Subject: Cotton harvesting robot vehicle for our field trials

We are a crop research station, and we need one rideable robot vehicle this year that finds ripe cotton bolls, picks them and puts the cotton into our own cloth bags. Hand picking limits our trials. Our budget is a middling one.

Rows are 0.9 m apart and the wheels must run in the furrows. Picking one row at a time, from one side, is enough. Bolls hang 0.4 to 0.95 m above the ground, and the picker must reach 0.3 m across. It must carry 0.5 kg at its tip and finish its travel for one boll within six seconds. Behind the picking gear, keep 0.65 m of height clear over the rows.

It should drive at 1.5 m/s or more on soft soil, climb a 15% slope, and stand there with the power off. It must turn within a 7.5 m circle. The field has no charging point, so it should work four hours without a refill. Expect dust, lint, dew and 40 °C, and some work after dusk.

Our shed door is 2.2 m wide and 3.6 m high, and the bay is 4 m long. The trailer takes 800 kg dry.

A student of up to 1,000 N will sometimes ride and needs protection if it rolls over. People walk beside it: anyone at a corner, in the seat or holding the remote must be able to stop everything, and so must a touch ahead of the front wheels.

We supply a stereo camera (175 x 30 x 33 mm, 1/4-20 thread, USB), which must look down on the plants. We will move sensors between trials. Electronics run on 12 V, and we need 120 V sockets for instruments.

We know you as a special-machine builder with fabrication, machining, forming, printing and electronics assembly in house, and outside suppliers for castings, mouldings, heat treatment, hydraulics and drives.

# The design

**What the field asks of it**

I take 840 kg all-up: about 700 kg dry, a rider, oil and fuel. That is 8.2 kN.
- Climb: 15% slope plus about 15% rolling resistance in soft soil gives 0.30 x 8.2 = 2.5 kN at the ground.
- Ridge: two diagonal wheels may carry everything, 4.1 kN each.
- Picking: 0.5 kg at the tip, plus hose drag and branches.

**Getting over and around the rows**

1. **Centre-articulated frame.** The axles stand 900 mm each side of a hinge that turns 45° each way. The turning radius to an axle's middle is 900/tan 22.5° = 2.17 m. Steered front wheels at a mean 30° on the same 1.8 m wheelbase run the outer wheel on a 4.36 m radius, an 8.7 m circle. They also need kingpins on tall legs.

2. **Wheels on legs.** Wheel centres stand 856 mm from the middle, close to the furrows at 900. Outriggers carry the legs and cross the rows 0.85 m up; taller plants bend under them. At the rail, an outrigger bends under 4.1 kN x 0.551 m = 2.3 kN m. The 50.8 mm S355 tube with a 6.35 mm wall sees about 165 MPa; the frame's 3.175 mm wall would see about 270. U-bolts clamp the legs, so they come off without cutting.

3. **Hinge without roll.** A roll bearing would keep all wheels loaded, but adds a large joint. I accept one light wheel. The twist, 4.1 kN x 0.856 m, reaches two pins 180 mm apart as 19.5 kN each. Two bronze bushes per pin, 25 x 20 mm, carry 19.5 MPa. The forks are reamed in line after welding.

4. **Steering.** Two 40/25 mm cylinders are rated at 1,600 N m at full lock. Rolling resistance of two wheels needs about 0.15 x 2.06 kN x 0.856 m x 2 = 530 N m; scrub comes on top and needs a field test.

**Power away from a socket**

5. **Petrol and hydraulics.** Four hours at a mean 5 kW is 20 kWh. That is 24 lead-acid batteries of 0.84 kWh and 17 kg: 400 kg, half the trailer's limit. A 15 kW engine drives a 14 cm³ variable pump and four 200 cm³ wheel motors.
   - The climb needs 2.5 kN x 0.305 m / 4 = 190 N m a wheel, or 250 on three wheels. The motors give 320 at about 100 bar, before losses.
   - At that pressure the pump takes 22 N m and the steering pump 7; the engine gives 40.
   - Flow dividers stop a light wheel taking all the oil.
   - Spring brakes of 650 N m on both rear wheels hold 1,300/0.305 = 4.3 kN without power. The slope pulls 1.2 kN.

6. **Heat.** I estimate 4 kW of losses at full rating. The 100 W/K cooler alone sheds that at 40 K above the air, so oil stays under 80 °C on a 40 °C day.

**Reaching a boll**

7. **Two straight slides.** The rover's own travel gives the third direction. A jointed arm holding a 1 kg head and its 0.5 kg load 0.6 m out needs 9 N m at its shoulder all the time. On slides and level ground, only the lift works against gravity.

8. **Lift.** A belt moves 72 mm a motor turn, so 250 mm/s needs 208 rpm. A 10 mm screw needs 1,500 rpm and stands in lint. About 4.8 kg, with payload, weighs 47 N; the 3 N m stepper gives 170 N running, which leaves room for acceleration, friction and the hose. Its 2 N m brake holds 2/0.0115 = 174 N.

9. **Cross slide.** The 450 mm rail moves through a 100 mm carriage that stays with the lift, which leaves 350 mm of travel. Its motor gives 38 N running. Moving 3.5 kg at 2 m/s² takes 7 N and the slope 5 N, leaving 26 N for friction, hose and branches.

10. **Tines and suction.** Six tines on an eccentric pin stand out at the mouth and withdraw into a drum, where air takes the lint. Suction alone would need far more air to pull bolls free. The tines' pin hangs from the upper shell, so the lower shell comes off for cleaning.

11. **Separate blower engine.** An electric blower of 0.75 kW draws 63 A at 12 V; the alternator gives 25 A. A 26 cm³ two-stroke turns a bought, balanced impeller at 8,000 rpm. It stands on a clamped wooden block. The outlet has a ledge for the bag's strap. The engine's own tank holds under 0.7 litre, about an hour's work, and four hours take 4 x 0.7 = 2.8 litres. So a 4-litre tank of two-stroke mix on the left-hand deck post refills it through a hose. The small tank's cap has no vent, so the engine draws the mix across.

**Seeing, riding and stopping**

12. **Perforated tube for boom and mast supports.** Holes every 25.4 mm let the station move sensors with a spanner. Welded brackets would fix one layout. The camera stands about 1.5 m up and looks down, 12° forward.

13. **Roll bar.** Its beam stands 1,200 mm over the cushion. Each post hangs on two M16 bolts 194.5 mm apart. The post bends fully at about 5.1 kN m. Over 194.5 mm that is 26 kN on a bolt, and about 30 on the upper one with the push itself; a shank shears at 96 kN. So the posts bend first.

14. **One stop chain.** Four corner buttons, a console button, the radio and two front bumpers open a two-channel safety relay. It stops both engines, applies the brakes and bypasses the drive loop. A separate reset prevents self-starting.

**Making one machine**

- Frames, legs, roll bar: sawn S355 box tube, drilled and MIG welded. One rover does not pay for tooling.
- Plates, trays, fenders, oil tank: mostly laser-cut S235, folded where needed.
- Hubs and hinge pins: turned C45; the pins are ground.
- Slide end blocks: milled aluminium.
- Head shells and blower casing: PA12 powder prints, since moulds cannot pay. Both are split, so that they can be opened.
- Controller boards: one design, used twice.
- Bought: engines, pumps, motors, valves, cylinders, cooler, wheels, seat, linear guides, steppers, sensors, enclosures, 300 W inverter, lamps, hoses, fuel tanks, extinguisher.

**Hoses and leads**

Hoses follow the outriggers and legs. Leads and the front axle's hoses cross under the hinge in slack loops for full lock. The cross motor's and limit sensors' leads follow the suction hose to its middle, then hang free to a clip on the moving head plate.

**Assembly and service**

1. Weld and bore the hinge tongues; weld both frames; ream; paint.
2. Fit seat, console, cylinders, the blower's 4-litre tank, extinguisher, cabinet and front box to the front frame.
3. Join the frames with the hinge pins.
4. Fit legs, motors, guards, fenders, bumpers and wheels.
5. Fit valves, fuel tank, power pack, oil tank, cooler and battery.
6. Fit roll bar, lamps, boom and mast, then the cross slide with its head, the blower and the hose.
7. Bleed the oil; set neutral, home, steering zero and the limits on speed and reversing; try these limits, every stop and the reset.

For service, the motor guards unscrew to reach hoses, and the blower's inlet cover comes off to clear the impeller. Shut the 4-litre tank's tap before opening the blower's small tank: its mouth lies lower, and the mix would run out over the hot engine.

**Check against the brief**

- Width 1.98 m of 2.2, height 3.22 m of 3.6, length 3.60 m of 4: met.
- 800 kg dry: met on estimate, at 646 to 704 kg; weigh it.
- Furrows: met, 44 mm off their centres.
- Boll height, 0.4 to 0.95 m: met, nozzle 0.32 to 1.07 m. Reach, 300 mm: met, 350 mm of travel.
- 0.5 kg: met by the lift's force; how far the guides give under it is to be tested.
- Six seconds: 0.55 m up and 0.3 m out and back take 1.15/0.25 = 4.6 s, and speeding up and slowing down about 0.4 s more: met. Picking itself is to be tested.
- 0.65 m clear over the rows: met; the lowest hoses, under the hinge, hang about 0.74 m up.
- 1.5 m/s: met, 340°/s on a 305 mm tyre is 1.8 m/s, as long as the wheels slip less than 17%; their slip in soft soil is to be measured.
- Slope: met by calculation; tyre grip to be tested.
- 7.5 m circle: met, about 6.4 m over the bumper tips.
- Four hours: met for fuel; for the battery, see the sockets below. The 25-litre main tank lasts about nine at 5 kW, and the blower's 4-litre tank about five at 0.7 litre an hour.
- Rider: the seat is specified for 1,000 N. Roll-over protection to be tested.
- Stops: met in layout; each to be tried. **Missed at full speed**: the brakes slow 840 kg by at most 4.3/0.84 = 5.1 m/s², so from 1.8 m/s it rolls on at least 0.32 m, and the bumper stands only 0.22 m ahead of the tyre. The two braked wheels carry only about 4.1 kN, so their tyres slide first and it rolls further. Down the 15% slope, if they grip with half that load, 0.5 x 4.1 - 1.2 = 0.85 kN is left to slow it, which takes 1.6 m. It also feels nothing lower than 0.55 m. So its program must limit the speed, except where nobody is near: the stopping distance, measured loaded and downhill, must stay within the give of new soft bumpers that reach close to the soil. How far these give, how they hang and what trips them have to be worked out. They will touch clods, and use some of the 1.1 m to spare in the turning circle.
- Dust, lint, dew and 40 °C: to be tested. Lint can catch fire on a hot silencer, so an extinguisher with 2 kg of powder hangs on the right-hand deck post, within reach from the ground. **Missed at the silencers**: both engines need covers that keep lint off without choking the cooling; their openings and their distance from the hot metal have to be worked out and tried.
- Camera, 12 V, 120 V sockets and lamps: met. The inverter at full load uses the whole alternator output, so how long the battery carries the rest is to be tested. Lamps (9 A), cooler fan (6 A), tine motor, lift brake and drive valve (3.4 A) would empty its 70 Ah in 3.8 hours, and the slides' motors sooner. **Missed with everything on for four hours**: it needs a larger alternator or a cap on the sockets' load, and the station has yet to say what its instruments draw.
- Finding ripe bolls: to be tested with the camera's software. The camera hangs over the middle furrow, so the highest bolls lie about 40° to its side, and its view of them is to be tested too. The station's bags: fit on the outlet to be tested.
- Middling budget: not costed; the bought units must be quoted and the shop hours added up before release.
- This year: not shown; delivery times and the undrawn parts have to be scheduled.

Other weak spots: the slide and hose brush the left-hand row, so pick that row first. At the top of the lift the hose passes only 18 mm under a boom brace. There is no rear bumper, though it can reverse: its program must allow that only at a crawl, while someone who sees the way behind holds the radio's stick. The wheel motors' side-load rating, 146 mm from their faces, must be confirmed before ordering.

I haven't yet drawn the new bumpers or the silencer covers into the model that follows. Both hold up its release, and so do the costing, the choice between a larger alternator and a cap on the sockets' load, and the limits on speed and reversing until they are set and tried.

design.py (build123d, millimetres) builds the pieces and their assembly, and ends with product, the parts list, where each made piece names the folder of its shop programs. Its other words: bodies: what moves as one, the first standing still; joins: how the copies of a body hold; joints: a tree, each at 0 in the pose drawn; stops: copies that meet at the end of a range; loops: pins that close a linkage; couples: gears, screws, belts and cables; followers: pushed along until they touch; rolls: how it runs on the floor; springs: their two ends; cables: drawn only; order: each copy with the way it comes from, and how far; show: about six seconds of the product at work; along: threaded on before the wire is fixed; slings: cloth or cord fast to two bodies; carries: the load of its use; yearly: how many are made in a year; spec: the ratings, loads, sizes and flows of such a product; drives: what moves each axis; tools: tool points with their payload. Part 1 of 6:

FILE: design.py
"""Cotton harvesting rover: a centre-articulated hydrostatic tractor with a two-axis picking arm.

The steering hinge stands at x = y = 0 and the rover faces -y. Sizes come first, then the pieces,
then the rover put together step by step, then its cables and the product.
"""
import functools
import math
from collections import defaultdict, namedtuple
from contextlib import contextmanager

from build123d import *


X, Y, Z = Vector(1, 0, 0), Vector(0, 1, 0), Vector(0, 0, 1)
SIDES = (-1, 1)
CUT = Mode.SUBTRACT
Section = namedtuple("Section", "w h wall r")
Tie = namedtuple("Tie", "z x ys d")
Flange = namedtuple("Flange", "edge angle length width corner holes", defaults=(None, 0, ()))


def sin(degrees):
    return math.sin(math.radians(degrees))


def cos(degrees):
    return math.cos(math.radians(degrees))


def tan(degrees):
    return math.tan(math.radians(degrees))


def oblong(w, h):
    """Corners of a centred rectangle; its edges 0 to 3 face -y, +x, +y and -x."""
    return [(-w / 2, -h / 2), (w / 2, -h / 2), (w / 2, h / 2), (-w / 2, h / 2)]


def bend_radius(t):
    return round(1.3 * t, 1)


def setback(t):
    """From the start of a square bend to the outside of its flange."""
    return bend_radius(t) + t


# ---- Stock
TUBE, INCH = 50.8, 25.4
HALF, WALL = TUBE / 2, 3.175
FRAME_TUBE = Section(TUBE, TUBE, WALL, 6)
HEAVY_TUBE = Section(TUBE, TUBE, 4.76, 6)
OUTRIGGER_TUBE = Section(TUBE, TUBE, 6.35, 7.5)
LIGHT_TUBE = Section(INCH, INCH, 2, 2.5)
GUARD_TUBE = Section(38.1, INCH, 2, 2.5)
SHEET_20, SHEET_14, SHEET_12, SHEET_11 = 0.91, 1.9, 2.66, 3.04
PLATE_5, PLATE_6, PLATE_8, PLATE_10, PLATE_13, PLATE_19 = 4.76, 6.35, 7.94, 9.53, 12.7, 19.05
EDGE_BREAK = 0.3  # pieces too long for the tumbler are dressed by hand before they are coated

# ---- Fasteners, by thread size
CLEAR = {3: 3.4, 4: 4.5, 5: 5.5, 6: 6.6, 8: 9, 10: 11, 12: 13.5}
ACCESS = {5: 11, 8: 14, 10: 17}  # holes that let a head through the first wall of a tube
PITCH = {3: 0.5, 4: 0.7, 5: 0.8, 6: 1, 8: 1.25, 10: 1.5, 12: 1.75, 16: 2}
HEX_HEAD = {5: (8, 3.5), 6: (10, 4), 8: (13, 5.3), 10: (16, 6.4), 12: (18, 7.5), 16: (24, 10)}  # across flats, height
CAP_HEAD = {3: (5.5, 2.5), 4: (7, 3), 5: (8.5, 4), 6: (10, 5), 8: (13, 6), 10: (16, 8)}  # diameter, key
LOCK_NUT = {5: (4.7, 6.2), 6: (5.2, 7), 8: (6.8, 9.2), 10: (8.4, 11.4), 12: (10.8, 14.4), 16: (14.8, 19.6)}  # hexagon, whole height
FLANGE_D, FLANGE_RIM, FLANGE_H, FLANGE_THREAD = 17.9, 1.2, 8, 22  # M8 flange bolts and nuts, DIN 6921 and 6923
SHOULDER_HEAD = {6: (10, 4.5, 3, 5, 9.5), 10: (16, 7, 5, 8, 13)}  # ISO 7379, by shoulder: head, its height, key, thread, its length
WASHER_D, WASHER_T = 24, 2
BOLT_LENGTHS = (16, 20, 25, 30, 35, 40, 45, 50, 55, 60, 65, 70, 80, 90, 100, 110, 120, 130, 140)

# ---- Both frames
SIDE_X = 279.4  # middle of the side members
INNER_X, OUTER_X = SIDE_X - HALF, SIDE_X + HALF
RAIL_Z, MID_Z = 930, 1110
RAIL_TOP, MID_TOP = RAIL_Z + HALF, MID_Z + HALF
HINGE_CROSS_Y = 210  # the cross tubes on each side of the hinge
WAIST_Y = HINGE_CROSS_Y - HALF
MOUNT_X = 127  # bolt holes in the drilled cross tubes
END_PLATE, END_PLATE_HOLES, END_PLATE_X, END_PLATE_Z = 130, 100, 271, 918
AXLE_Y = 900
OUTRIGGER_Y = AXLE_Y - TUBE - PLATE_10
OUTRIGGER_Z = RAIL_Z - TUBE
OUTRIGGER_REACH = 985

# ---- Front frame
NOSE_Y = -1500
NOSE_POST_Y = NOSE_Y + HALF
KNEE_Z, SLOPE, TOP_Z, TOP_END_Y = 1326, 38, 1860, -350
DECK_Z, DECK_POST_Y = 1675, -680
DECK_TOP = DECK_Z + HALF


def slope_y(z):
    """Where the middle of the sloping members passes a height."""
    return NOSE_POST_Y + (z - KNEE_Z) / tan(SLOPE)


DECK_START_Y = slope_y(DECK_Z + HALF / cos(SLOPE))
BOX_CROSS_Y = -1080
CABINET_CROSS_YS, SEAT_CROSS_YS, INVERTER_Y = (-530, -310), (-800, -540), -890
EARTH_TAB, EARTH_SPOT = 34, Vector(-205, INVERTER_Y - HALF, DECK_Z - 12)
MAST_BAR_ZS = (1002, 1300)
UPRIGHT_TOP_Z = RAIL_Z + 23 * INCH  # the boom's uprights are bolted to the slopes here
UPRIGHT_Y = slope_y(UPRIGHT_TOP_Z)
TIE_DOWN_Y = -1405
LAMP_ARM_Z, LAMP_ARM, LAMP_X, HORN, HORN_ANGLE = 1427, 185, 400, 75, 62
BLOWER_ARM_Y, BLOWER_ARM_END, BLOCK_SCREW_XS = -975, 540, (370, 470)
PEG_Y, PEG_L = -925, 122
CONSOLE_W, CONSOLE_L, CONSOLE_H, CONSOLE_Y, CONSOLE_TOP, CONSOLE_BOLTS = 185, 295, 127, -602, 1897, 180
ROLL_LEAN, ROLL_FOOT_Y, ROLL_FOOT_Z = 18, -462, 1640
ROLL_KNEE_Z, ROLL_HORN, ROLL_HORN_LEAN = 2760, 535, 55  # the top leans forward, and its beam stands 1200 over the cushion
ROLL_KNEE = ROLL_LEAN + ROLL_HORN_LEAN
ROLL_X = SIDE_X + TUBE
ROLL_BEAM_HALF, GNSS_REACH = ROLL_X + HALF + 10, 32
GNSS_BRACKET = dict(t=PLATE_5, outline=oblong(60, 36), flanges=[Flange(2, ROLL_HORN_LEAN - 90, GNSS_REACH + 20, corner=10, holes=[(GNSS_REACH, 0, CLEAR[8])])])
CRUSH_SLEEVE, CRUSH_HOLE, CRUSH_CHAMFER = 16.4, 16.5, 1.5  # welded into the tubes round the engine bearers' bolts
ROLL_BOLT, ROLL_THREAD = (16, 130), 44  # ISO 4014, 8.8: its plain shank shears at 96 kN, and the post yields when it bears 30
ROLL_SLEEVE, ROLL_HOLE = (17, 24.9), 25  # welded into the posts and rails round these bolts
ROLL_STUB_Z, ROLL_STUB, ROLL_STAY_ANGLE, ROLL_TAB = 2480, 150, 31, 120
HOOD_W, HOOD_L, HOOD_H, HOOD_Y, HOOD_TOP = 520, 230, 30, -55, 2140
CONSOLE_T, HOOD_T = SHEET_11, SHEET_12
STAY_X, STAY_LEAN = 220, 12

# ---- Rear frame
TAIL_Y = 1450
SHELF_Z, SHELF_FRONT_Y, SHELF_BACK_Y, BRACE, SHELF_POST_Y = 1547, 330, 670, 47, 800
SHELF_TOP = SHELF_Z + HALF + SHEET_11
SHELF_L = 325
ENGINE_CROSS_YS, TANK_CROSS_YS = (700, 920), (500, 1240)
ENGINE_BOLT_X, ENGINE_FOOT = 225, 42  # the bearers' bolts pass beside the oil tank, and the engine's beside the cross tubes
ENGINE_FOOT_YS = (ENGINE_CROSS_YS[0] + ENGINE_FOOT, ENGINE_CROSS_YS[1] - ENGINE_FOOT)
VALVE_Y, VALVE_BOLTS = 490, 70
TOOL_BAR = 1500


def brace_y(z):
    """Where the middle of the rear braces passes a height."""
    return SHELF_BACK_Y + (SHELF_Z - z) / tan(BRACE)


# ---- Steering
STEER_LOCK = 45
HINGE_ZS = (RAIL_Z, MID_Z)
HINGE_PIN, HINGE_KEEPER, RAM_PIN, RAM_KEEPER = 25, 19, 20, 16  # diameters, and where the keeper screws stand
PIN_PLAY, EYE_PLAY, PIN_HEAD = 0.03, 0.02, 6  # f7 pins in H7 holes; the forks are reamed in line after welding
POT_SOCKET, POT_BOSS, POT_FLAT = (6.1, 18), (16, 7), 1.5
BUSH_OD, BUSH_L, BUSH_FLANGE, BUSH_LIP = 32, 20, 39, 3.5
BOSS_OD, BOSS_L, TONGUE_H = 54, 42.8, 38
RAM_X, RAM_Z, RAM_BASE_Y, RAM_ROD_Y = 160, 1020, -600, 130
RAM_CLOSED, RAM_STROKE, RAM_EYE, RAM_PORTS = 575, 400, 25, (46, 474)
RAM_OUT = RAM_ROD_Y - RAM_BASE_Y - RAM_CLOSED
LUG_REACH, LUG_GAP = WAIST_Y - RAM_ROD_Y, RAM_EYE + 1
POT_SCREW_YS, POT_Z = (125, 150), 1165
POT_FOOT_Z = MID_Z + TONGUE_H / 2

# ---- Legs and wheels; x runs outward
LEG_X, LEG_FOOT_Z, LEG_TOP_Z = 672, 385, 1427
LEG_IN, LEG_OUT = LEG_X - HALF, LEG_X + HALF
TYRE_R, TYRE_W, WHEEL_X, LUGS = 305, 265, 856, 22
BEAD_R, RIM_R, RIM_HALF, DISC_Z = 152, 168, 108, 4
STUD_CIRCLE, HUB_PILOT = 114.3, 80  # five-bolt 12 inch rim
MOTOR_X, MOTOR_BOLTS, MOTOR_D = LEG_OUT + PLATE_13, 104, 108
MOTOR_BACK, MOTOR_PORT_Z, MOTOR_PORT_Y = -98, -85, 20  # from the motor's flange; a 32 socket passes the leg
BRAKE_PORT, HUB_THREAD = 10, 32
HUB_L, HUB_D, HUB_FLANGE, HUB_FLANGE_D, HUB_SPIGOT = 55, 72, 14, 144, 5
TAPER_D, TAPER_L, TAPER, NUT_ROOM = 31.75, 40, 1 / 8, 56  # SAE J501 taper of 1-1/4 inch
KEY, KEY_SPAN, KEYWAY_W, KEYWAY_DEEP = 7.94, (4, 34), 7.97, 4.2  # its square key lies along the cone, and stands half out of it
CONE_ANGLE = math.degrees(math.atan(TAPER / 2))
HUB_WASHER, HUB_NUT, NUT_SLOT, SPLIT_PIN = (26, 50, 4), (36.5, 24), (4.6, 8), 4  # on its 1-20 UNEF thread
NUT_Z = TAPER_L + HUB_WASHER[2]
SPLIT_PIN_Z = NUT_Z + HUB_NUT[1] - NUT_SLOT[1] + 3
HUB_X = WHEEL_X + DISC_Z - HUB_L
CROSS_PLATE, CROSS_PLATE_CORNER, U_BOLT_SPAN, U_BOLT_APART, U_BOLT_TAIL = 170, 30, 64, 130, 30
CROSS_GUSSET, CROSS_GUSSET_Z = (56, 40), 49
FENDER_W, FENDER_TOP, FENDER_FLAP, FENDER_ANGLE, FENDER_CORNER, FENDER_Z = 282, 346, 358, 47, 37, 678
FENDER_BOLT_ZS, FENDER_RIB, FENDER_RIB_Y = (620, 650), (240, 64), 22
MOTOR_GUARD_W, MOTOR_GUARD_H, MOTOR_GUARD_DEEP, MOTOR_GUARD_Z, GUARD_SCREWS, GUARD_HOLES = 220, 165, 108, 318, 80, 20
MOTOR_PLATE_HALF, GUARD_TAP = MOTOR_GUARD_W / 2 - SHEET_11, (12, 15)
GUARD_Z, GUARD_BOLTS, GUARD_Y = 555, 76, -510  # y from the axle to the bumper
GUARD_X = LEG_IN - PLATE_5 - INCH / 2
BUMPER_START, BUMPER_BEND, WING, WING_ANGLE, BUFFER_X, BUFFER_L = 604, 898, 122, 49, 700, 30
GUARD_ARM_Y = GUARD_Y + INCH / 2 + 4
GUARD_TOP = GUARD_Z + GUARD_TUBE.w / 2
PIVOT, THRUST_WASHER, PIVOT_PLAY = (10, 35), 3, 0.2  # shoulder screw
BUMPER_Z = GUARD_TOP - THRUST_WASHER - PIVOT_PLAY / 2 - INCH / 2
BUMPER_SLEEVE, BUMPER_SWING, TAB_SLOT = (17, 20), 7.5, 6  # the sleeve guides the spring, and ends the swing on the tab
BUMPER_SPRING = dict(wire=2.5, outer=24, active_coils=4, free_length=39, fitted_length=BUFFER_L)
SWITCH_X, SWITCH_GAP, SWITCH_L = 670, 7, 60  # its plunger touches the bar, whose swing pushes it in by 5.5
PLUNGER_D, PLUNGER_COLLAR, PLUNGER_GUIDE, PLUNGER_TRAVEL = 6, (8, 3), 8, 6
STOP_X, STOP_BOLTS, STOP_U_TAIL, STOP_Z, STOP_W = 945, 60, 16, 945, 76
STOP_GLAND, STOP_GLAND_Z = (13, 20, 12), 26
# Cable ties on the legs: height, and the place from the leg's middle and diameter of what they hold
LOOP_TIE, HOSE_TIE, LEAD_TIE, TIE_STRAP = Tie(1190, 18, (43, 61), 16), Tie(1020, -57, (-41, -23), 16), Tie(690, -22, (-34,), 4), (4.8, 1.3)
VALVE_BLOCKS, BLOCK_BOLTS = {-1: (130, 45, 76), 1: (200, 70, 90)}, 90  # the flow divider in front, and the drive valve at the rear
LOOP_PORT_Z, WHEEL_PORT_Y, BRAKE_PORT_Y, FEED_PORT_X, PILOT_PORT, COIL_Z, COIL_L = 21, 22, 52, 75, (18, 28), -18, 55

FENDER = dict(t=SHEET_12, outline=oblong(FENDER_W, FENDER_TOP), flanges=[
    Flange(0, -FENDER_ANGLE, FENDER_FLAP, corner=FENDER_CORNER), Flange(2, -FENDER_ANGLE, FENDER_FLAP, corner=FENDER_CORNER),
    Flange(3, -90, 68, FENDER_TOP - 10, 20, [(FENDER_Z - setback(SHEET_12) - z, 0, CLEAR[8]) for z in FENDER_BOLT_ZS])])
MOTOR_GUARD = dict(t=SHEET_11, outline=oblong(MOTOR_GUARD_W - 2 * setback(SHEET_11), MOTOR_GUARD_H), flanges=[
    Flange(edge, 90, MOTOR_GUARD_DEEP + PLATE_13 - setback(SHEET_11), corner=25,
           holes=[(x, s * GUARD_SCREWS / 2, CLEAR[6]) for x in (GUARD_HOLES, MOTOR_GUARD_DEEP + PLATE_13 / 2 - setback(SHEET_11)) for s in SIDES]) for edge in (1, 3)])
STOP_BRACKET = dict(t=SHEET_11, outline=oblong(STOP_W, 70), holes=[(s * 20, s * 15, CLEAR[4]) for s in SIDES], flanges=[
    Flange(0, -90, 102, holes=[(STOP_Z - setback(SHEET_11) - OUTRIGGER_Z + s * STOP_BOLTS / 2, 0, CLEAR[8]) for s in SIDES])])
POT_WEB = POT_Z - POT_FOOT_Z + SHEET_20 - 2 * setback(SHEET_20)
POT_WEB_Y = 100
POT_BRACKET = dict(t=SHEET_20, outline=oblong(30, POT_WEB), flanges=[  # thin, so that it follows the hinge's play
    Flange(2, 90, POT_WEB_Y - setback(SHEET_20) + 16, corner=6, holes=[(POT_WEB_Y - setback(SHEET_20), 0, 8.5)]),
    Flange(0, -90, 58, corner=6, holes=[(y - POT_WEB_Y - bend_radius(SHEET_20), 0, CLEAR[5]) for y in POT_SCREW_YS])])

# ---- Engine, pumps and tanks on the rear frame
CRANK_Z, ENGINE_Y, BELL_L = MID_TOP + PLATE_8 + 133, 640, 110
BELL_BOLTS, PUMP_PILOT, PUMP_BOLTS = 116.8, 82.55, 106.4  # SAE engine face, and SAE A pump flange
CRANK_D, PUMP_SHAFT_D = 28.6, 19.05
SHAFT_KEYS, KEY_PLAY = {CRANK_D: 6.35, PUMP_SHAFT_D: 4.76}, 0.07  # 1/4 and 3/16 inch keys (ANSI B17.1), h9 in D10 keyways: 0.03 to 0.13 of play
TRUNNION, TRUNNION_TOP = 90, 92  # from the pump's flange and axis
LEVER, SWASH = 95, 15  # the actuator's end switches cut at 15.3 degrees, before the pump's own stops
TRUNNION_SQUARE, LEVER_SLIT, LEVER_EARS, PINCH_Y = 13.9, 7, 28, 16.5
CHARGE_PORT, COUPLING_SCREW, SUCTION_PORT = (-78, 30), 22, 33  # M33 x 2 for the suction
LOOP_PORT_Y, GEAR_PORT_Y, VALVE_PORT_YS, VALVE_PORT_Z = -110, -212, (-39, -13, 13, 39), 20
ACTUATOR_CLOSED, ACTUATOR_STROKE, ACTUATOR_EYE, ACTUATOR_SLOT, ACTUATOR_PIN = 155, 50, 20, 10, 6
ACTUATOR_L = ACTUATOR_CLOSED + ACTUATOR_STROKE / 2
COUPLING_Y = -BELL_L / 2 - 1
TRUNNION_Y = ENGINE_Y - BELL_L - TRUNNION
LEVER_Z = CRANK_Z + TRUNNION_TOP
ACTUATOR_Y, ACTUATOR_Z = TRUNNION_Y - LEVER, LEVER_Z - PLATE_10 / 2
THROTTLE, THROTTLE_ARM, THROTTLE_LINK, THROTTLE_Y, THROTTLE_PAD = 30, 25, 62, 38, 190  # from the engine's face and axis
SERVO_XS, SERVO_W, SERVO_ZS, SERVO_EARS, HORN_TOP = (-49.5, 16.5), 30, (-41, 15), (75, 17.8), 24  # 66 x 30 case, from its shaft and ears
SERVO_PLATE_SCREWS, LINK_SHOULDER = ((-40, 75), (30, 75)), 2.5
THROTTLE_TOP = THROTTLE_PAD + PLATE_6 + HORN_TOP
OIL_W, OIL_L, OIL_H, OIL_FILLER_Y = 380, 680, 112, 260  # 22 litres in a room of 28
OIL_Y = sum(TANK_CROSS_YS) / 2
OIL_PORTS, OIL_PORT_Z = (-90, 0, 90, 150), 28  # return, suction, case drain and the drive valve's drain, low in the front wall
DRAIN_SPOT, SIGHT_SPOT, PORT_BOSS = (0, 20), (60, 86), (26, 16)  # in the back wall
TANK_BOSS, TANK_BOSS_L, SUCTION_PIPE = 44, 24, (38.1, 2, 320)  # the pipe draws from the middle, which stays under oil on a slope
OIL_TANK = dict(t=SHEET_12, outline=oblong(OIL_W - 2 * setback(SHEET_12), OIL_L), holes=[(0, -OIL_FILLER_Y, TANK_BOSS + 0.3)], flanges=[Flange(edge, 90, OIL_H - setback(SHEET_12)) for edge in (1, 3)])
PORT = 18  # M18 x 1.5, ISO 9974
MAIN_PORT, MAIN_HOSE = 22, 20  # M22 x 1.5, ISO 9974, and hose DN 12 between pump and drive valve, where the whole flow passes
COOLER_X, COOLER_Y, COOLER, COOLER_FEET, COOLER_PORT_ZS = -420, 460, (50, 300, 260), (110, 240), (215, 55)
FUEL_W, FUEL_L, FUEL_H, FUEL_Y = 560, 225, 275, 520
SHELF = dict(t=SHEET_11, outline=oblong(2 * OUTER_X + 30, SHELF_L), holes=[(s * MOUNT_X, FUEL_Y - SHELF_FRONT_Y - SHELF_L / 2 + 1, CLEAR[8]) for s in SIDES], flanges=[Flange(0, -90, 40)])
BATTERY_X, BATTERY_Y, BATTERY_BOX, BATTERY, TIE_ROD_X, TIE_ROD = 420, 450, (200, 300, 205), (173, 260, 205), 92, 240  # BCI group 24: 225 over its studs
POST_SPOT, POST_H, FUSE_REACHES, FUSE_H = (55, 100), 5, (38, 66), 26  # the main fuse and that of the charge lead
REGULATOR = Vector(215, 290, 50)  # on the fan shroud

# ---- Driver's place
SEAT_W, SEAT_FRONT_Y, SEAT_TOP, BACK_FOOT_Y, BACK_LEAN, HEADREST_Z = 470, -925, 1845, -625, 13, 385
# The seat's back, from its foot up: height, half width, thickness, how far its sides wrap forward, and its middle
BACK_SECTIONS = ((0, 226, 170, 8, 20), (70, 230, 140, 14, 42), (140, 232, 98, 24, 66), (260, 228, 90, 26, 70), (370, 212, 86, 20, 68),
                 (440, 188, 80, 14, 64), (478, 146, 62, 8, 60), (494, 84, 24, 3, 58))
CONSOLE_STOP, CONSOLE_KEY, CONSOLE_HOLES = (55, 20), (50, 25), [(93, x, CLEAR[5]) for x in (-66, 0)]
CONSOLE_RESET = (-20, 70)
CONSOLE = dict(t=CONSOLE_T, outline=oblong(CONSOLE_W - 2 * setback(CONSOLE_T), CONSOLE_L - 2 * setback(CONSOLE_T)), holes=[(*spot, 22.3) for spot in (CONSOLE_STOP, CONSOLE_RESET)], flanges=[
    Flange(edge, -90, CONSOLE_H - setback(CONSOLE_T), width - 2 * setback(CONSOLE_T) - 2, holes=holes) for edge, width, holes in (
        (0, CONSOLE_W, CONSOLE_HOLES), (2, CONSOLE_W, []), (1, CONSOLE_L, [(CONSOLE_KEY[0], CONSOLE_KEY[1], 22.3)]),
        (3, CONSOLE_L, [(CONSOLE_TOP - TOP_Z - setback(CONSOLE_T), s * CONSOLE_BOLTS / 2, CLEAR[8]) for s in SIDES]))])
RADIO_SPOT, RADIO_SCREWS, AERIAL_SPOT, HOOD_LAMP_SPOT = (85, -60), 80, (132, 15), (225, 80)
HOOD = dict(t=HOOD_T, outline=oblong(HOOD_W, HOOD_L), flanges=[Flange(edge, -90, HOOD_H, width - 2) for edge, width in enumerate((HOOD_W, HOOD_L) * 2)],
            holes=[*((RADIO_SPOT[0] + s * RADIO_SCREWS / 2, RADIO_SPOT[1], CLEAR[5]) for s in SIDES), (*AERIAL_SPOT, CLEAR[8]), (*HOOD_LAMP_SPOT, CLEAR[8])])

# ---- Electrics
BOX_W, BOX_H, BOX_D, BOX_LID, BOX_Z, BOX_WALL = 330, 348, 200, 28, 1206, 4
BOX_BOLT_ZS = (RAIL_Z + 3 * INCH, RAIL_Z + 19 * INCH)
BOX_Y = BOX_CROSS_Y - HALF - INCH
BOX_TIE_Z, BOX_TIE_W, TIE_SPACER = RAIL_Z + 20 * INCH, 19, (16, 3)  # ties the tops of its uprights to those of the boom
PANEL_W, PANEL_H, PANEL_SCREWS, PANEL_Z = 280, 296, (256, 272), 14
CABINET_W, CABINET_L, CABINET_H, CABINET_Y = 480, 400, 435, -440
INVERTER, ADAPTER_XS = (310, 130, 90), (-125, -83, 1)
LANES, ENTRY_D, GLAND = range(-105, 106, 30), 11, (19, 8)  # cable glands in rows across the rover
BOX_ENTRIES = [(x, z) for z in (60, 100) for x in LANES] + [(x, 138) for x in LANES[:5]]
USB_ENTRIES, USB_GLAND = (1, 8), (20, 33, 12)  # split M25 glands for GNSS and camera: the bore passes a moulded USB-A plug of 16 x 8
CABINET_ENTRIES = [(y, CABINET_W / 2 + x) for y in (-25, 25) for x in LANES] + [(65, CABINET_W / 2 + x) for x in (LANES[0], LANES[-1], LANES[1])]
BOARD_W, BOARD_H, BOARD_T, BOARD_HOLES, STANDOFF = 110, 84, 1.6, (100, 74), 10
BOARD_SPOTS = ((-66, -62), (66, -62))  # for the drive train, and for the arm
TERMINAL_XS, PLUG_XS, BOARD_EDGE, NANO_Y = range(-32, 33, 16), range(-35, 36, 14), 35, 14
PLUG_HS = (7, 7, 7, 7, 10, 10)  # four JST XH plugs with 5 V, and two Micro-Fit 3.0 plugs with 12 V, so that no lead fits the wrong supply
# Units on the panels: width, height, depth; each has a foot with a screw above and below
UNITS = {"Computer": (105, 105, 65), "Stepper drive": (34, 100, 76), "Inertial unit": (40, 36, 13), "Converter": (74, 150, 40),
         "Relay block": (70, 90, 45), "Safety relay": (45, 90, 70), "Contactor": (56, 56, 60), "Fuse block": (60, 110, 35), "Motor driver": (50, 60, 25), "Branch fuses": (50, 60, 35)}
FOOT, EAR = 3, 7
BOX_UNITS = [("Computer", -62, 66), ("Stepper drive", 22, 66), ("Stepper drive", 62, 66), ("Inertial unit", 108, 66)]
CABINET_UNITS = [("Converter", -96, 45), ("Safety relay", -29, 60), ("Fuse block", 30, 60), ("Relay block", 101, 60),
                 ("Contactor", -104, -90), ("Contactor", -40, -90), ("Branch fuses", 20, -90), ("Motor driver", 80, -90)]

# ---- Boom and mast supports, of perforated tube; places on it are counted in holes
UPRIGHT_X = INNER_X - INCH / 2
BOOM_X = UPRIGHT_X - INCH
BOOM_HOLE, BRACE_HOLE, STRUT_HOLE = 19, 7, 3  # on the uprights
BOOM_RISE, LINK_ON_BOOM, LINK_ON_BRACE, LINK_HOLES = 12, 28, 34, 4
STRAP_ON_BOOM = 26  # a strap behind each link closes a triangle
TOP_BAR_ON_BOOM, CAMERA_BAR_ON_BOOM, HANGER_X = 31, 23, 2.5 * INCH
STRUT_X, STRUT_HOLES, CLEAT = 6 * INCH, 25, 1.5 * INCH
CLEAT_LEG = CLEAT - setback(SHEET_11)
CLEAT_SHEET = dict(t=SHEET_11, outline=[(setback(SHEET_11), -12), (CLEAT + 12, -12), (CLEAT + 12, 12), (setback(SHEET_11), 12)], holes=[(CLEAT, 0, CLEAR[8])],
                   flanges=[Flange(3, 90, CLEAT_LEG + 14, holes=[(CLEAT_LEG, 0, CLEAR[8])])])
BAR_Y = NOSE_Y - INCH / 2
MAST_BAR_HOLES, BAR_U_BOLT, BAR_U_TAIL = 26, 3 * INCH, 38
CAMERA = (175, 30, 33)
CAMERA_DROP = 1.4 * INCH

# ---- Linear axes: x across a rail, y out of its face, z along it toward the motor
RAIL_BACK, RAIL_FACE, RAIL_HALF, TRACK_X, TRACK_Y, TRACK, RAIL_SCREW_X = -18, 8, 15, 17, 5, 10, 10.5
CARRIAGE_W, CARRIAGE_L, CARRIAGE_CAP, CARRIAGE_FACE, CARRIAGE_SCREWS = 72, 100, 7, 28, 40
PULLEY_TEETH, BELT_PITCH, BELT_W = 24, 3, 9  # HTD 3M
PULLEY_R, BELT_BACK_R = 11.08, 12.26
BLOCK_BOTTOM, BLOCK_FLOOR, BLOCK_TOP, BELT_SLOT, TONGUE_L, TONGUE_SCREW = -15, -8, 16.5, 26, 30, 18
SMALL_BLOCK, LARGE_BLOCK = 23, 30  # half sizes
SMALL_POCKET, LARGE_POCKET, BLOCK_CORNER, RELIEF = 27.4, 38.2, 4, 6.35
STOP_GAP, STOP_BACK, STOP_FRONT = 46, 9, 22
STOP_SENSOR_X = (STOP_GAP + CARRIAGE_W) / 4
NEMA_17, NEMA_23 = (42.3, 48, 31, 22, 5, 24), (56.4, 112, 47.14, 38.1, 8, 21)  # square, length, holes, pilot, shaft, its length
SENSOR_SCREW, SENSOR_TAP = 14, (9, 11)  # behind a sensor's face; depth of its thread and drill in the stop
MAST_L, MAST_FOOT_Z, LIFT_Z, LIFT_STROKE = 1920, 392, 452, 740  # at the stop, the hose passes 18 under the boom's left brace
MAST_PLATE_SCREW = 26
MAST_Y = NOSE_Y - INCH - PLATE_10 + RAIL_BACK
LIFT_STOP_Z = LIFT_Z + LIFT_STROKE + CARRIAGE_L / 2
FOOT_BAR_Y = MAST_Y + SMALL_BLOCK + PLATE_5 + INCH / 2
STRUT_LEAN = math.degrees(math.asin((UPRIGHT_Y - FOOT_BAR_Y) / (STRUT_HOLES * INCH)))
STRUT_TOP_Z = RAIL_Z + STRUT_HOLE * INCH
FOOT_BAR_Z = STRUT_TOP_Z - STRUT_HOLES * INCH * cos(STRUT_LEAN) - CLEAT - INCH / 2
BRACKET_H, BRACKET_FOOT, BRACKET_REACH = 101.6, 88.9, 52  # the cross motor passes the left strut by 5
BRACKET_Z = LIFT_Z - 56
CROSS_Y, CROSS_Z = MAST_Y - CARRIAGE_FACE - BRACKET_REACH, BRACKET_Z - CARRIAGE_FACE
CROSS_START, CROSS_L, CROSS_STROKE = -60, 450, 340
HEAD_PLATE_SCREWS = (50, 290)

# ---- Picking head: x from its mouth to the hose, split at z = 0
HEAD_X, HEAD_Y, HEAD_Z = -135, -1713, 332
HEAD_L, HEAD_WALL, NOSE_L, NOSE_W, NOSE_ZS, BARREL, BARREL_XS = 315, 3, 102, 64, (-38, 25), 62, (122, 285)
HOSE_D, HOSE_BORE, HOSE_RIB, SPIGOT_L = 66, 56, 11, 24
BAND_XS, HANDLE_XS, HANDLE_Y, HANDLE_D, LUG_XS, LUG_Y = (92, 172, 240), (135, 278), -76, 24, (145, 268), 48
DRUM_X, DRUM_Y, DRUM_D, DRUM_ZS, DRUM_WALL, ECCENTRIC = 12, -11, 34, (-31, 18), 2, 4
ROLLER_SHAFT, DRUM_FLOOR, WINDOW_PLAY = 16, 1.5, (1, 1.2)  # the shaft's end bears on the floor of the drum's bore, and so sets its height
TINE_L, TINE_D, TINE_POINT, TINE_ROOT, TINE_HUB, TINE_HUB_L, TINE_PIN = 21, 1.6, 0.4, 2.4, 10, 5.45, 4
PRINTED_PRESS, DRUM_SCREW_Z, TINE_PIN_L, TINE_PIN_CONE, LEAD_IN = 0.1, 13.5, 44, 1.5, 0.5
PIN_BRACKET_Z, PIN_BRACKET_SCREWS, PIN_PRESS = -34.6, ((37, -18), (47, -19)), 0.03
PIN_BOSS, PIN_SPIGOT, PIN_BOSS_LEAD = (9, 4.95), (7, 5.66), 0.3  # diameter and length above and below the bracket's top: it grips the pin over 2.4 diameters
PEGS, PEG = ((141, -45), (272, -45)), (5, 4)  # they lead the shells together
PEG_PLAY, PEG_SLOT = 0.4, 7.5  # the rear peg stands in a slot, which takes up what the two prints differ in length
SPIGOT, BARB = HOSE_BORE + 1.4, (0.7, 8)  # it stretches the cuff by 2.5%, and the coupler's barbs by 5%
TINE_ZS, TINE_ANGLES = (3.3, -2.2, -7.7, -13.2, -18.7, -24.2), (180, 300, 60, 240, 0, 120)
ROLLER_SCREWS = ((DRUM_X - 3, DRUM_Y - 9), (DRUM_X + 30, DRUM_Y + 9))
MOUTH, CAP_L, CAP_H, CAP_SCREWS = 28, 84, 25, ((14, 17), (72, 17))
COUPLER, COUPLER_WAY, COUPLER_L, COUPLER_FOOT = Vector(432, -1702, 452), Vector(0.5, 0.32, 0.8).normalized(), 24, Vector(426, -1664)
HEAD_PLATE_Z = CROSS_Z + RAIL_BACK
CLIP_SCREW, CLIP_BORE, CLIP_BAND, CLIP_REACH = (440, -1686), 11, (12, 1.5), 14  # the leads' clip under the head plate's front corner

# ---- Blower: z forward along its shaft, split at z = 0
BLOWER = Vector(442, -1165, 1222)
VOLUTE_R, VOLUTE_CENTRE, VOLUTE_HALF, VOLUTE_WALL, OUTLET_W, OUTLET_DROP = 120, (-10, -20), 36, 3, 134, 246
OUTLET_LEFT = VOLUTE_CENTRE[0] - VOLUTE_R
OUTLET_FRONT, OUTLET_CREASE = 50, ((-29, -93), (OUTLET_LEFT + OUTLET_W, -153))
SCROLL_R, LIP = 89, (1.4, 3)  # the gap round the impeller widens from 14 at the cut-off to 55 at the outlet
COVER_Z, COVER_R, COVER_BORE, COVER_SCREW_R, COVER_SCREW_ANGLES = 44, 82, 62, 75, (15, 90, 170, 250)
NECK_Z, INLET_Z, VOLUTE_LUGS, VOLUTE_BOSS, OUTLET_LUG_YS = 62, 88, (-65, 30, 115, 180), (68, -88), (-120, -225)  # three lugs and those on the outlet
IMPELLER_R, IMPELLER_H, IMPELLER_Z, BLADES, BLOWER_SCREWS = 70, 50, -25, 9, (120, 90)
VOLUTE_RIB_XS, TANK_NECK, TANK_NECK_WAY, TANK_NECK_L = (-10, 14), Vector(62, -76, -148), Vector(0.6, 0.8, 0), 50
STARTER_BACK, HAND_PIVOT_Y, HAND_LEVER, HAND_SWING, HAND_PEG = -262, 40, (60, 12, 3), 50, (35, 6)  # the hand throttle, from idle to 8000 rpm, and its two stops
HAND_PIVOT = Vector(0, HAND_PIVOT_Y, STARTER_BACK - 2)
BLOCK_XS, BLOCK_SIDE, CLAMP_X, FOOT_SCREW_X, FOOT_SCREW_Y, WOOD_PILOT = (325, 540), 89, 518, 366, 24, 3.5
CLAMP_GRIP = TUBE + BLOCK_SIDE + 6
BLOCK_Z = RAIL_TOP + TUBE
BLOWER_FOOT_Z = BLOCK_Z + BLOCK_SIDE
HOSE_WAY = [(467, -1648, 565), (464, -1556, 795), (455, -1486, 1086), (447, -1412, 1198)]

# ---- On the front deck posts: the blower's large tank on the left, and the extinguisher on the right
MIX_TANK, MIX_Z, MIX_PORT, MIX_SCREWS, POST_BOLT = (160, 160, 190), 1170, (120, 24), 100, 18  # 4 litres; its U-bolts pass above and below it
EXTINGUISHER_Z, EXTINGUISHER_BOLTS, EXTINGUISHER_STRIP = 1200, (-18, 262), 4


# ================================================================ Features and stock


def block(xs, ys, zs, r=0, mode=Mode.ADD):
    """A block between two values on each axis, all edges rounded to r."""
    solid = Solid.make_box(xs[1] - xs[0], ys[1] - ys[0], zs[1] - zs[0], Plane((xs[0], ys[0], zs[0])))
    add(solid.fillet(r, solid.edges()) if r else solid, mode=mode)


def span(size, middle=0):
    return middle - size / 2, middle + size / 2


def rod(d, start, way, length, mode=Mode.ADD):
    add(Solid.make_cylinder(d / 2, length, Plane(start, z_dir=way)), mode=mode)


def bore(d, start, way, length):
    rod(d, start, way, length, CUT)


def blind_hole(d, start, way, depth):
    """A drilled hole with the 118 degree point at its end."""
    bore(d, start, way, depth)
    add(Solid.make_cone(d / 2, 0, d / 2 * tan(31), Plane(Vector(start) + way * depth, z_dir=way)), mode=CUT)


def tapped_hole(d, start, way, thread, depth):
    bore(d, start, way, thread)
    blind_hole(d - PITCH[d], start, way, depth)


def hexagon(flats, z0, z1, mode=Mode.ADD):
    with BuildSketch(Plane.XY.offset(z0)) as outline:
        RegularPolygon(flats / 2, 6, major_radius=False)
    extrude(outline.sketch, amount=z1 - z0, mode=mode)


def turned(profile):
    """A solid of revolution about z from its (radius, z) corners."""
    with BuildPart() as part:
        with BuildSketch(Plane.XZ):
            Polygon(*profile, align=None)
        revolve(axis=Axis.Z)
    return part.part


def sleeve(inside, outside, length):
    return turned([(inside / 2, 0), (outside / 2, 0), (outside / 2, length), (inside / 2, length)])


def tube(section, length, start=0, end=0, holes=()):
    """Box tube along x, mitred in the xy plane. holes: (x, offset, d, the way that they run), through both walls.
    A fifth size opens the first wall on that way, so that a screw's head passes it and clamps the second wall alone."""
    w, h, wall, r = section
    with BuildPart() as part:
        with BuildSketch(Plane.YZ.offset(-w)):
            RectangleRounded(w, h, r)
            RectangleRounded(w - 2 * wall, h - 2 * wall, r - wall, mode=CUT)
        extrude(amount=length + 2 * w)
        split(bisect_by=Plane((0, 0, 0), z_dir=(1, -tan(start), 0)))
        split(bisect_by=Plane((length, 0, 0), z_dir=(-1, tan(end), 0)))
        for way, across in ((Y, Z), (Z, Y)):
            drills = [Solid.make_cylinder(d / 2, 2 * w, Plane(X * x + across * offset - way * w, z_dir=way)) for x, offset, d, along, *_ in holes if along.dot(way)]
            if drills:
                add(drills, mode=CUT)
        for x, _, _, along, *access in holes:
            if access:
                bore(access[0], X * x, -along, w)
    return part.part


def open_tube(section, length, start=0, end=0, holes=()):
    """Box tube that stays open to the hand: the edges of its square ends are broken inside and out."""
    with BuildPart() as part:
        add(tube(section, length, start, end, holes))
        chamfer(part.faces().filter_by(Plane.YZ).edges(), EDGE_BREAK)
    return part.part


def wall_hole(x, d, way):
    """For a screw of thread d that comes along way, and holds the tube's far wall."""
    return x, 0, CLEAR[d], way, ACCESS[d]


def plate(t, outline, holes=(), r=0):
    """A flat plate on z = 0 from its corners, which are rounded to r. holes: (x, y, d)."""
    with BuildPart() as part:
        with BuildSketch() as blank:
            Polygon(*outline, align=None)
            if r:
                fillet(blank.vertices(), r)
            for x, y, d in holes:
                with Locations((x, y)):
                    Circle(d / 2, mode=CUT)
        extrude(amount=t, dir=Z)
    return part.part


def flange_root(outline, flange):
    """Middle, outward direction and width of the edge that a flange stands on."""
    a, b = Vector(outline[flange.edge]), Vector(outline[(flange.edge + 1) % len(outline)])
    return (a + b) / 2, (b - a).normalized().cross(Z), flange.width or (b - a).length


def flange_outline(flange, width):
    length, c = flange.length, flange.corner
    tip = [(length - c, -width / 2), (length, c - width / 2), (length, width / 2 - c), (length - c, width / 2)] if c else [(length, -width / 2), (length, width / 2)]
    return [(0, -width / 2), *tip, (0, width / 2)]


def folded(t, outline, flanges, holes=()):
    """Sheet metal: a flat base on z = 0, and flanges bent up (+) or down (-) from its edges.
    A flange's holes are (distance past the bend, offset along it, d)."""
    r = bend_radius(t)
    with BuildPart() as part:
        add(plate(t, outline, holes))
        for flange in flanges:
            middle, out, width = flange_root(outline, flange)
            hinge = Axis(middle + Z * (t + r if flange.angle > 0 else -r), out.cross(Z) * math.copysign(1, flange.angle))
            root = Face.make_rect(t, width, Plane(middle + Z * t / 2, x_dir=Z, z_dir=out))
            revolve(root, hinge, abs(flange.angle))
            leaf = Plane(middle, x_dir=out, z_dir=Z) * plate(t, flange_outline(flange, width), flange.holes)
            add(leaf.rotate(hinge, abs(flange.angle)))
    return part.part


def dressed(sheet, t):
    """A piece of sheet t thick, with the cut edges of its outline broken on both faces."""
    with BuildPart() as part:
        add(sheet)
        rims = [face for face in part.faces() if any(abs(edge.length - t) < 0.001 for edge in face.edges())]
        chamfer([edge for face in rims for edge in face.edges() if edge.length > 2 * t and not edge.is_closed], EDGE_BREAK)
    return part.part


# ================================================================ Standard fasteners


def make_bolt(d, length):
    flats, height = HEX_HEAD[d]
    with BuildPart() as bolt:
        hexagon(flats, 0, height)
        rod(d, (0, 0, 0), -Z, length)
    return bolt.part


def make_screw(d, length):
    head, key = CAP_HEAD[d]
    with BuildPart() as screw:
        rod(head, (0, 0, 0), Z, d)
        hexagon(key, 0.45 * d, d, CUT)
        rod(d, (0, 0, 0), -Z, length)
    return screw.part


def make_nut(d, flats, height):
    with BuildPart() as nut:
        hexagon(flats, 0, height)
        bore(d, (0, 0, 0), Z, height)
    return nut.part


def make_lock_nut(d):
    flats, (height, whole) = HEX_HEAD[d][0], LOCK_NUT[d]
    with BuildPart() as nut:
        hexagon(flats, 0, height)
        rod(0.9 * flats, (0, 0, 0), Z, whole)
        bore(d, (0, 0, 0), Z, whole)
    return nut.part


def make_flange_head():
    with BuildPart() as head:
        add(turned([(0, 0), (FLANGE_D / 2, 0), (FLANGE_D / 2, FLANGE_RIM), (6, 2 * FLANGE_RIM), (0, 2 * FLANGE_RIM)]))
        hexagon(HEX_HEAD[8][0], 0, FLANGE_H)
    return head.part


def make_flange_bolt(length):
    with BuildPart() as bolt:
        add(make_flange_head())
        rod(8, (0, 0, 0), -Z, length)
    return bolt.part


def make_flange_nut():
    with BuildPart() as nut:
        add(make_flange_head())
        bore(8, (0, 0, 0), Z, FLANGE_H)
    return nut.part


def make_shoulder_screw(d, length):
    head, height, key, tip, tip_l = SHOULDER_HEAD[d]
    with BuildPart() as screw:
        rod(head, (0, 0, 0), Z, height)
        hexagon(key, height / 2, height, CUT)
        rod(d - PIN_PLAY, (0, 0, 0), -Z, length)
        rod(tip, (0, 0, -length), -Z, tip_l)
    return screw.part


def make_set_screw(d, length):
    with BuildPart() as screw:
        rod(d, (0, 0, 0), -Z, length)
        hexagon(d / 2, -0.4 * length, 0, CUT)
    return screw.part


def make_tapping_screw(d, length):
    return turned([(0, -length), (d / 2, 0.8 * d - length), (d / 2, 0), (0.94 * d, 0), (0.94 * d, 0.45 * d), (0.64 * d, 0.8 * d), (0, 0.8 * d)])


# ================================================================ Frames


def along_slope(z):
    return (z - KNEE_Z) / sin(SLOPE)


def roll_y(z):
    return ROLL_FOOT_Y + (z - ROLL_FOOT_Z) * tan(ROLL_LEAN)


def make_front_rail():
    return open_tube(FRAME_TUBE, -WAIST_Y - NOSE_Y, holes=[(UPRIGHT_Y - NOSE_Y, 0, CLEAR[8], Z)])


def make_nose_post():
    return tube(FRAME_TUBE, KNEE_Z - RAIL_TOP, end=(90 - SLOPE) / 2)


def make_slope():
    return tube(FRAME_TUBE, along_slope(TOP_Z), (SLOPE - 90) / 2, SLOPE / 2, [(along_slope(UPRIGHT_TOP_Z), 0, CLEAR[8], Z)])


def make_top_rail():
    start = slope_y(TOP_Z)
    holes = [wall_hole(CONSOLE_Y + s * CONSOLE_BOLTS / 2 - start, 8, Z) for s in SIDES] + [(roll_y(TOP_Z) - start, 0, ROLL_HOLE, Z)]
    return open_tube(FRAME_TUBE, TOP_END_Y - start, -SLOPE / 2, holes=holes)


def make_deck_rail():
    return open_tube(FRAME_TUBE, -WAIST_Y - DECK_START_Y, 90 - SLOPE, holes=[(roll_y(DECK_Z) - DECK_START_Y, 0, ROLL_HOLE, Z)])


def make_deck_post():
    return tube(FRAME_TUBE, DECK_Z - RAIL_Z - TUBE)


def make_top_post():
    return tube(FRAME_TUBE, TOP_Z - DECK_Z - TUBE)


def make_front_mid_rail():
    return tube(FRAME_TUBE, -HINGE_CROSS_Y - DECK_POST_Y - TUBE)


def make_cross_tube():
    return tube(FRAME_TUBE, 2 * INNER_X)


def make_drilled_cross_tube():
    return tube(FRAME_TUBE, 2 * INNER_X, holes=[wall_hole(INNER_X + s * MOUNT_X, 8, Z) for s in SIDES])


def make_engine_cross_tube():
    return tube(FRAME_TUBE, 2 * INNER_X, holes=[(INNER_X + s * ENGINE_BOLT_X, 0, CRUSH_HOLE, Z) for s in SIDES])


def make_outrigger():
    holes = [(OUTRIGGER_REACH + s * BLOCK_BOLTS / 2, 0, CLEAR[8], Y) for s in SIDES]
    return open_tube(OUTRIGGER_TUBE, 2 * OUTRIGGER_REACH, holes=holes)


def make_end_plate():
    return plate(PLATE_6, oblong(END_PLATE, END_PLATE), [(x, y, CLEAR[10]) for x, y in oblong(END_PLATE_HOLES, END_PLATE_HOLES)], r=10)


def make_tie_down():
    with BuildPart() as eye:
        with BuildSketch() as blank:
            Rectangle(90, 70, align=(Align.CENTER, Align.MAX))
            fillet(blank.vertices().group_by(Axis.Y)[0], 28)
            with Locations((0, -35)):
                RectangleRounded(62, 42, 15, mode=CUT)
        extrude(amount=PLATE_8)
    return eye.part


def make_lamp_arm():
    return tube(LIGHT_TUBE, LAMP_ARM, end=-HORN_ANGLE / 2, holes=[wall_hole(LAMP_X - OUTER_X, 8, -Y)])


def make_lamp_horn():
    return tube(LIGHT_TUBE, HORN, HORN_ANGLE / 2)


def make_blower_arm():
    return tube(FRAME_TUBE, BLOWER_ARM_END - INNER_X, holes=[wall_hole(x - INNER_X, 5, Z) for x in BLOCK_SCREW_XS])


def make_peg_plate():
    return plate(PLATE_6, oblong(40, U_BOLT_SPAN + 36), [(0, s * U_BOLT_SPAN / 2, CLEAR[12]) for s in SIDES], r=6)


def make_foot_peg():
    return tube(LIGHT_TUBE, PEG_L)


def make_hood_stay():
    return tube(LIGHT_TUBE, (HOOD_TOP - HOOD_T - DECK_TOP) / cos(STAY_LEAN), -STAY_LEAN, -STAY_LEAN)


def make_roll_post():
    holes = [((z - ROLL_FOOT_Z) / cos(ROLL_LEAN), 0, ROLL_HOLE, Z) for z in (DECK_Z, TOP_Z)]
    return open_tube(HEAVY_TUBE, (ROLL_KNEE_Z - ROLL_FOOT_Z) / cos(ROLL_LEAN), end=-ROLL_KNEE / 2, holes=holes)


def make_roll_horn():
    return tube(HEAVY_TUBE, ROLL_HORN, ROLL_KNEE / 2)


def make_roll_beam():
    return open_tube(HEAVY_TUBE, 2 * ROLL_BEAM_HALF)


def make_gnss_bracket():
    return folded(**GNSS_BRACKET)


def welded_sleeve(inside, outside):
    """It spans a frame tube. Its chamfers take the welds, which are ground flush."""
    with BuildPart() as spacer:
        add(sleeve(inside, outside, TUBE))
        chamfer(spacer.edges().filter_by(GeomType.CIRCLE).group_by(SortBy.RADIUS)[-1], CRUSH_CHAMFER)
    return spacer.part


def make_crush_sleeve():
    return welded_sleeve(CLEAR[10], CRUSH_SLEEVE)


def make_roll_sleeve():
    return welded_sleeve(*ROLL_SLEEVE)


def make_earth_tab():
    """Welded to the frame along y = 0; it is left bare round its hole."""
    return plate(PLATE_5, [(-14, -EARTH_TAB), (14, -EARTH_TAB), (14, 0), (-14, 0)], [(0, 14 - EARTH_TAB, CLEAR[6])], r=2)


def make_roll_stub():
    return tube(FRAME_TUBE, ROLL_STUB)


def make_roll_stay():
    return tube(LIGHT_TUBE, (ROLL_STUB - 20) / sin(ROLL_STAY_ANGLE), -ROLL_STAY_ANGLE, 90 - ROLL_STAY_ANGLE)

def make_roll_tab():
    return plate(PLATE_5, [(0, -HALF), (ROLL_TAB, -HALF), (ROLL_TAB, HALF), (0, HALF)], [(ROLL_TAB - HALF, 0, CLEAR[10])], r=3)


def make_rear_rail():
    return open_tube(FRAME_TUBE, TAIL_Y - WAIST_Y)


def make_hinge_post():
    return tube(FRAME_TUBE, MID_Z - RAIL_Z - TUBE)


def make_rear_mid_rail():
    holes = [wall_hole(VALVE_Y + s * VALVE_BOLTS / 2 - WAIST_Y, 8, Y) for s in SIDES]
    return open_tube(FRAME_TUBE, brace_y(MID_Z) - HALF / sin(BRACE) - WAIST_Y, end=BRACE - 90, holes=holes)


def make_shelf_post():
    return tube(FRAME_TUBE, SHELF_Z - (SHELF_POST_Y - SHELF_BACK_Y) * tan(BRACE) - HALF / cos(BRACE) - MID_TOP, end=BRACE)


def make_rear_brace():
    return tube(FRAME_TUBE, (SHELF_Z - RAIL_TOP) / sin(BRACE), -BRACE / 2, 90 - BRACE)


def make_shelf_rail():
    return open_tube(FRAME_TUBE, SHELF_BACK_Y - SHELF_FRONT_Y, end=BRACE / 2)


def tool_bar_bolt_xs():
    return [s * END_PLATE_X + k * END_PLATE_HOLES / 2 for s in SIDES for k in SIDES]


def make_tool_bar():
    return open_tube(FRAME_TUBE, TOOL_BAR, holes=[wall_hole(TOOL_BAR / 2 + x, 10, -Y) for x in tool_bar_bolt_xs()])


# ================================================================ Steering


def eye_plate(t, nose, base, reach, land, holes):
    """A plate that tapers from a round nose about its origin to its base at y = reach - land, and runs on by land."""
    with BuildPart() as part:
        with BuildSketch():
            Circle(nose)
            Polygon((-nose, 0), (nose, 0), (base / 2, reach - land), *([(base / 2, reach), (-base / 2, reach)] if land else []), (-base / 2, reach - land), align=None)
            for x, y, d in holes:
                with Locations((x, y)):
                    Circle(d / 2, mode=CUT)
        extrude(amount=t)
    return part.part


def make_fork_plate():
    return eye_plate(PLATE_8, 40, 300, WAIST_Y + 40, 40, [(0, 0, HINGE_PIN), (0, HINGE_KEEPER, 5)])


def make_tongue_plate():
    return eye_plate(PLATE_8, 42, 220, WAIST_Y, 15, [(0, 0, BOSS_OD + 0.3), *((0, y, 5) for y in POT_SCREW_YS)])


def make_ram_lug():
    return eye_plate(PLATE_6, 24, 70, LUG_REACH, 10, [(0, 0, RAM_PIN), (0, RAM_KEEPER, 5)])


def make_hinge_boss():
    with BuildPart() as boss:
        Cylinder(BOSS_OD / 2, BOSS_L, align=(Align.CENTER, Align.CENTER, Align.MIN))
        Hole(BUSH_OD / 2)
        chamfer(boss.edges().filter_by(GeomType.CIRCLE), 0.5)
    return boss.part


def keeper_pin(d, length, keeper):
    """A pin under a flat head, which one screw holds down and keeps from turning."""
    with BuildPart() as pin:
        rod(d - PIN_PLAY, (0, 0, 0), -Z, length)
        rod(2 * keeper + 12, (0, 0, 0), Z, PIN_HEAD)
        chamfer(pin.edges().group_by(Axis.Z)[0] + pin.edges().group_by(Axis.Z)[-1], 1)
        bore(CLEAR[5], (0, keeper, 0), Z, PIN_HEAD)
    return pin.part


def make_hinge_pin():
    """Its boss takes the potentiometer's shaft as a slip fit, with a set screw on the flat."""
    (boss, high), top = POT_BOSS, PIN_HEAD + POT_BOSS[1]
    with BuildPart() as pin:
        add(keeper_pin(HINGE_PIN, TUBE + 2 * PLATE_8 + 3, HINGE_KEEPER))
        rod(boss, (0, 0, PIN_HEAD), Z, high)
        blind_hole(POT_SOCKET[0], (0, 0, top), -Z, POT_SOCKET[1])
        bore(4, (0, 0, top - high / 2), X, boss)
    return pin.part


def make_ram_pin():
    return keeper_pin(RAM_PIN, LUG_GAP + 2 * PLATE_6 + 3, RAM_KEEPER)


def make_hinge_bush():
    bore_r, out = (HINGE_PIN + EYE_PLAY) / 2, BUSH_OD / 2
    return turned([(bore_r, BUSH_LIP), (bore_r, BUSH_LIP - BUSH_L), (out, BUSH_LIP - BUSH_L), (out, 0), (BUSH_FLANGE / 2, 0), (BUSH_FLANGE / 2, BUSH_LIP)])


def ram_eye(x, way):
    rod(40, (x, -RAM_EYE / 2, 0), Y, RAM_EYE)
    block(span(24, x + way * 12), span(RAM_EYE), span(32))
    bore(RAM_PIN + EYE_PLAY, (x, -RAM_EYE / 2, 0), Y, RAM_EYE)


def make_ram_barrel():
    with BuildPart() as barrel:
        rod(50, (24, 0, 0), X, RAM_CLOSED - 60)
        for x in RAM_PORTS:
            rod(21, (x, 0, 0), Z, 35)
            bore(13.2, (x, 0, 35), -Z, 12)
        bore(40, (42, 0, 0), X, RAM_STROKE + 32)
        bore(25.1, (42, 0, 0), X, RAM_CLOSED)
        ram_eye(0, 1)
    return barrel.part


def make_ram_rod():
    with BuildPart() as piston:
        rod(39.9, (42 + RAM_OUT, 0, 0), X, 32)
        rod(25, (42 + RAM_OUT, 0, 0), X, RAM_CLOSED - 64)
        ram_eye(RAM_CLOSED + RAM_OUT, -1)
    return piston.part


def make_pot_bracket():
    return dressed(folded(**POT_BRACKET), POT_BRACKET["t"])


def make_potentiometer():
    with BuildPart() as pot:
        rod(24, (0, 0, 0), Z, 13)
        block(span(16), (8, 20), (3, 8))
        rod(8, (0, 0, 0), -Z, 8)
        bore(6.1, (0, 0, 4), -Z, 12)
    return pot.part


def make_potentiometer_shaft():
    with BuildPart() as shaft:
        rod(6, (0, 0, 3.9), -Z, 29)
        block((-4, -POT_FLAT), span(6), (-26, -9), mode=CUT)
    return shaft.part


# ================================================================ Legs and wheels


def make_leg():
    heights = [*FENDER_BOLT_ZS, *(GUARD_Z + s * GUARD_BOLTS / 2 for s in SIDES)]
    return tube(HEAVY_TUBE, LEG_TOP_Z - LEG_FOOT_Z, holes=[(z - LEG_FOOT_Z, 0, CLEAR[8], Z) for z in heights])


def make_leg_cap():
    return plate(SHEET_11, oblong(TUBE - 2, TUBE - 2), r=5)


def make_cable_tie(tie):
    """Drawn tight round a leg and its hoses, with the head on the leg's outer face."""
    wide, thick = TIE_STRAP
    with BuildPart() as strap:
        for grow, mode in ((thick, Mode.ADD), (0, CUT)):
            with BuildSketch():
                RectangleRounded(TUBE + 2 * grow, TUBE + 2 * grow, HEAVY_TUBE.r + grow)
                with Locations(*((tie.x, y) for y in tie.ys)):
                    Circle(tie.d / 2 + 1 + grow)
                make_hull()
            extrude(amount=wide / 2, both=True, mode=mode)
        block((HALF + 0.5, HALF + 5.6), span(8, 12), span(7.9), 1)
    return strap.part


def make_motor_plate_blank():
    holes = [(0, 0, MOTOR_D + 1), *((x, y, 12) for x, y in oblong(MOTOR_BOLTS, MOTOR_BOLTS))]
    half = MOTOR_PLATE_HALF
    return plate(PLATE_13, [(-half, -80), (half, -80), (half, 95), (40, 170), (-40, 170), (-half, 95)], holes, r=15)


def guard_screws():
    """In the motor plate's edges: place, and the way out."""
    return [((s * MOTOR_PLATE_HALF, MOTOR_GUARD_Z - TYRE_R + k * GUARD_SCREWS / 2, PLATE_13 / 2), X * s) for s in SIDES for k in SIDES]


def make_motor_plate():
    with BuildPart() as foot:
        add(make_motor_plate_blank())
        for spot, way in guard_screws():
            tapped_hole(6, spot, -way, *GUARD_TAP)
    return foot.part


def make_motor_guard():
    return folded(**MOTOR_GUARD)


def u_bolt_spots():
    """Holes in the cross plate: four round the leg, four round the outrigger."""
    return oblong(U_BOLT_SPAN, U_BOLT_APART), oblong(U_BOLT_APART, U_BOLT_SPAN)


def make_cross_plate():
    half, c = CROSS_PLATE / 2, CROSS_PLATE_CORNER
    outline = [(c - half, -half), (half - c, -half), (half, c - half), (half, half - c), (half - c, half), (c - half, half), (-half, half - c), (-half, c - half)]
    return plate(PLATE_10, outline, [(x, y, CLEAR[12]) for spots in u_bolt_spots() for x, y in spots], r=8)


def make_cross_gusset():
    foot, high = CROSS_GUSSET
    return plate(PLATE_5, [(0, 0), (foot, 0), (foot, 4), (5, high), (0, high)])


def make_u_bolt(d, apart, tail):
    """The tube that it holds lies under z = 0."""
    with BuildPart() as bolt:
        with BuildLine(Plane.XZ):
            FilletPolyline((-apart / 2, -TUBE - tail), (-apart / 2, d / 2), (apart / 2, d / 2), (apart / 2, -TUBE - tail), radius=FRAME_TUBE.r + d / 2)  # its bends clear the tube's corners
        with BuildSketch(Plane((-apart / 2, 0, -TUBE - tail))):
            Circle(d / 2)
        sweep()
    return bolt.part
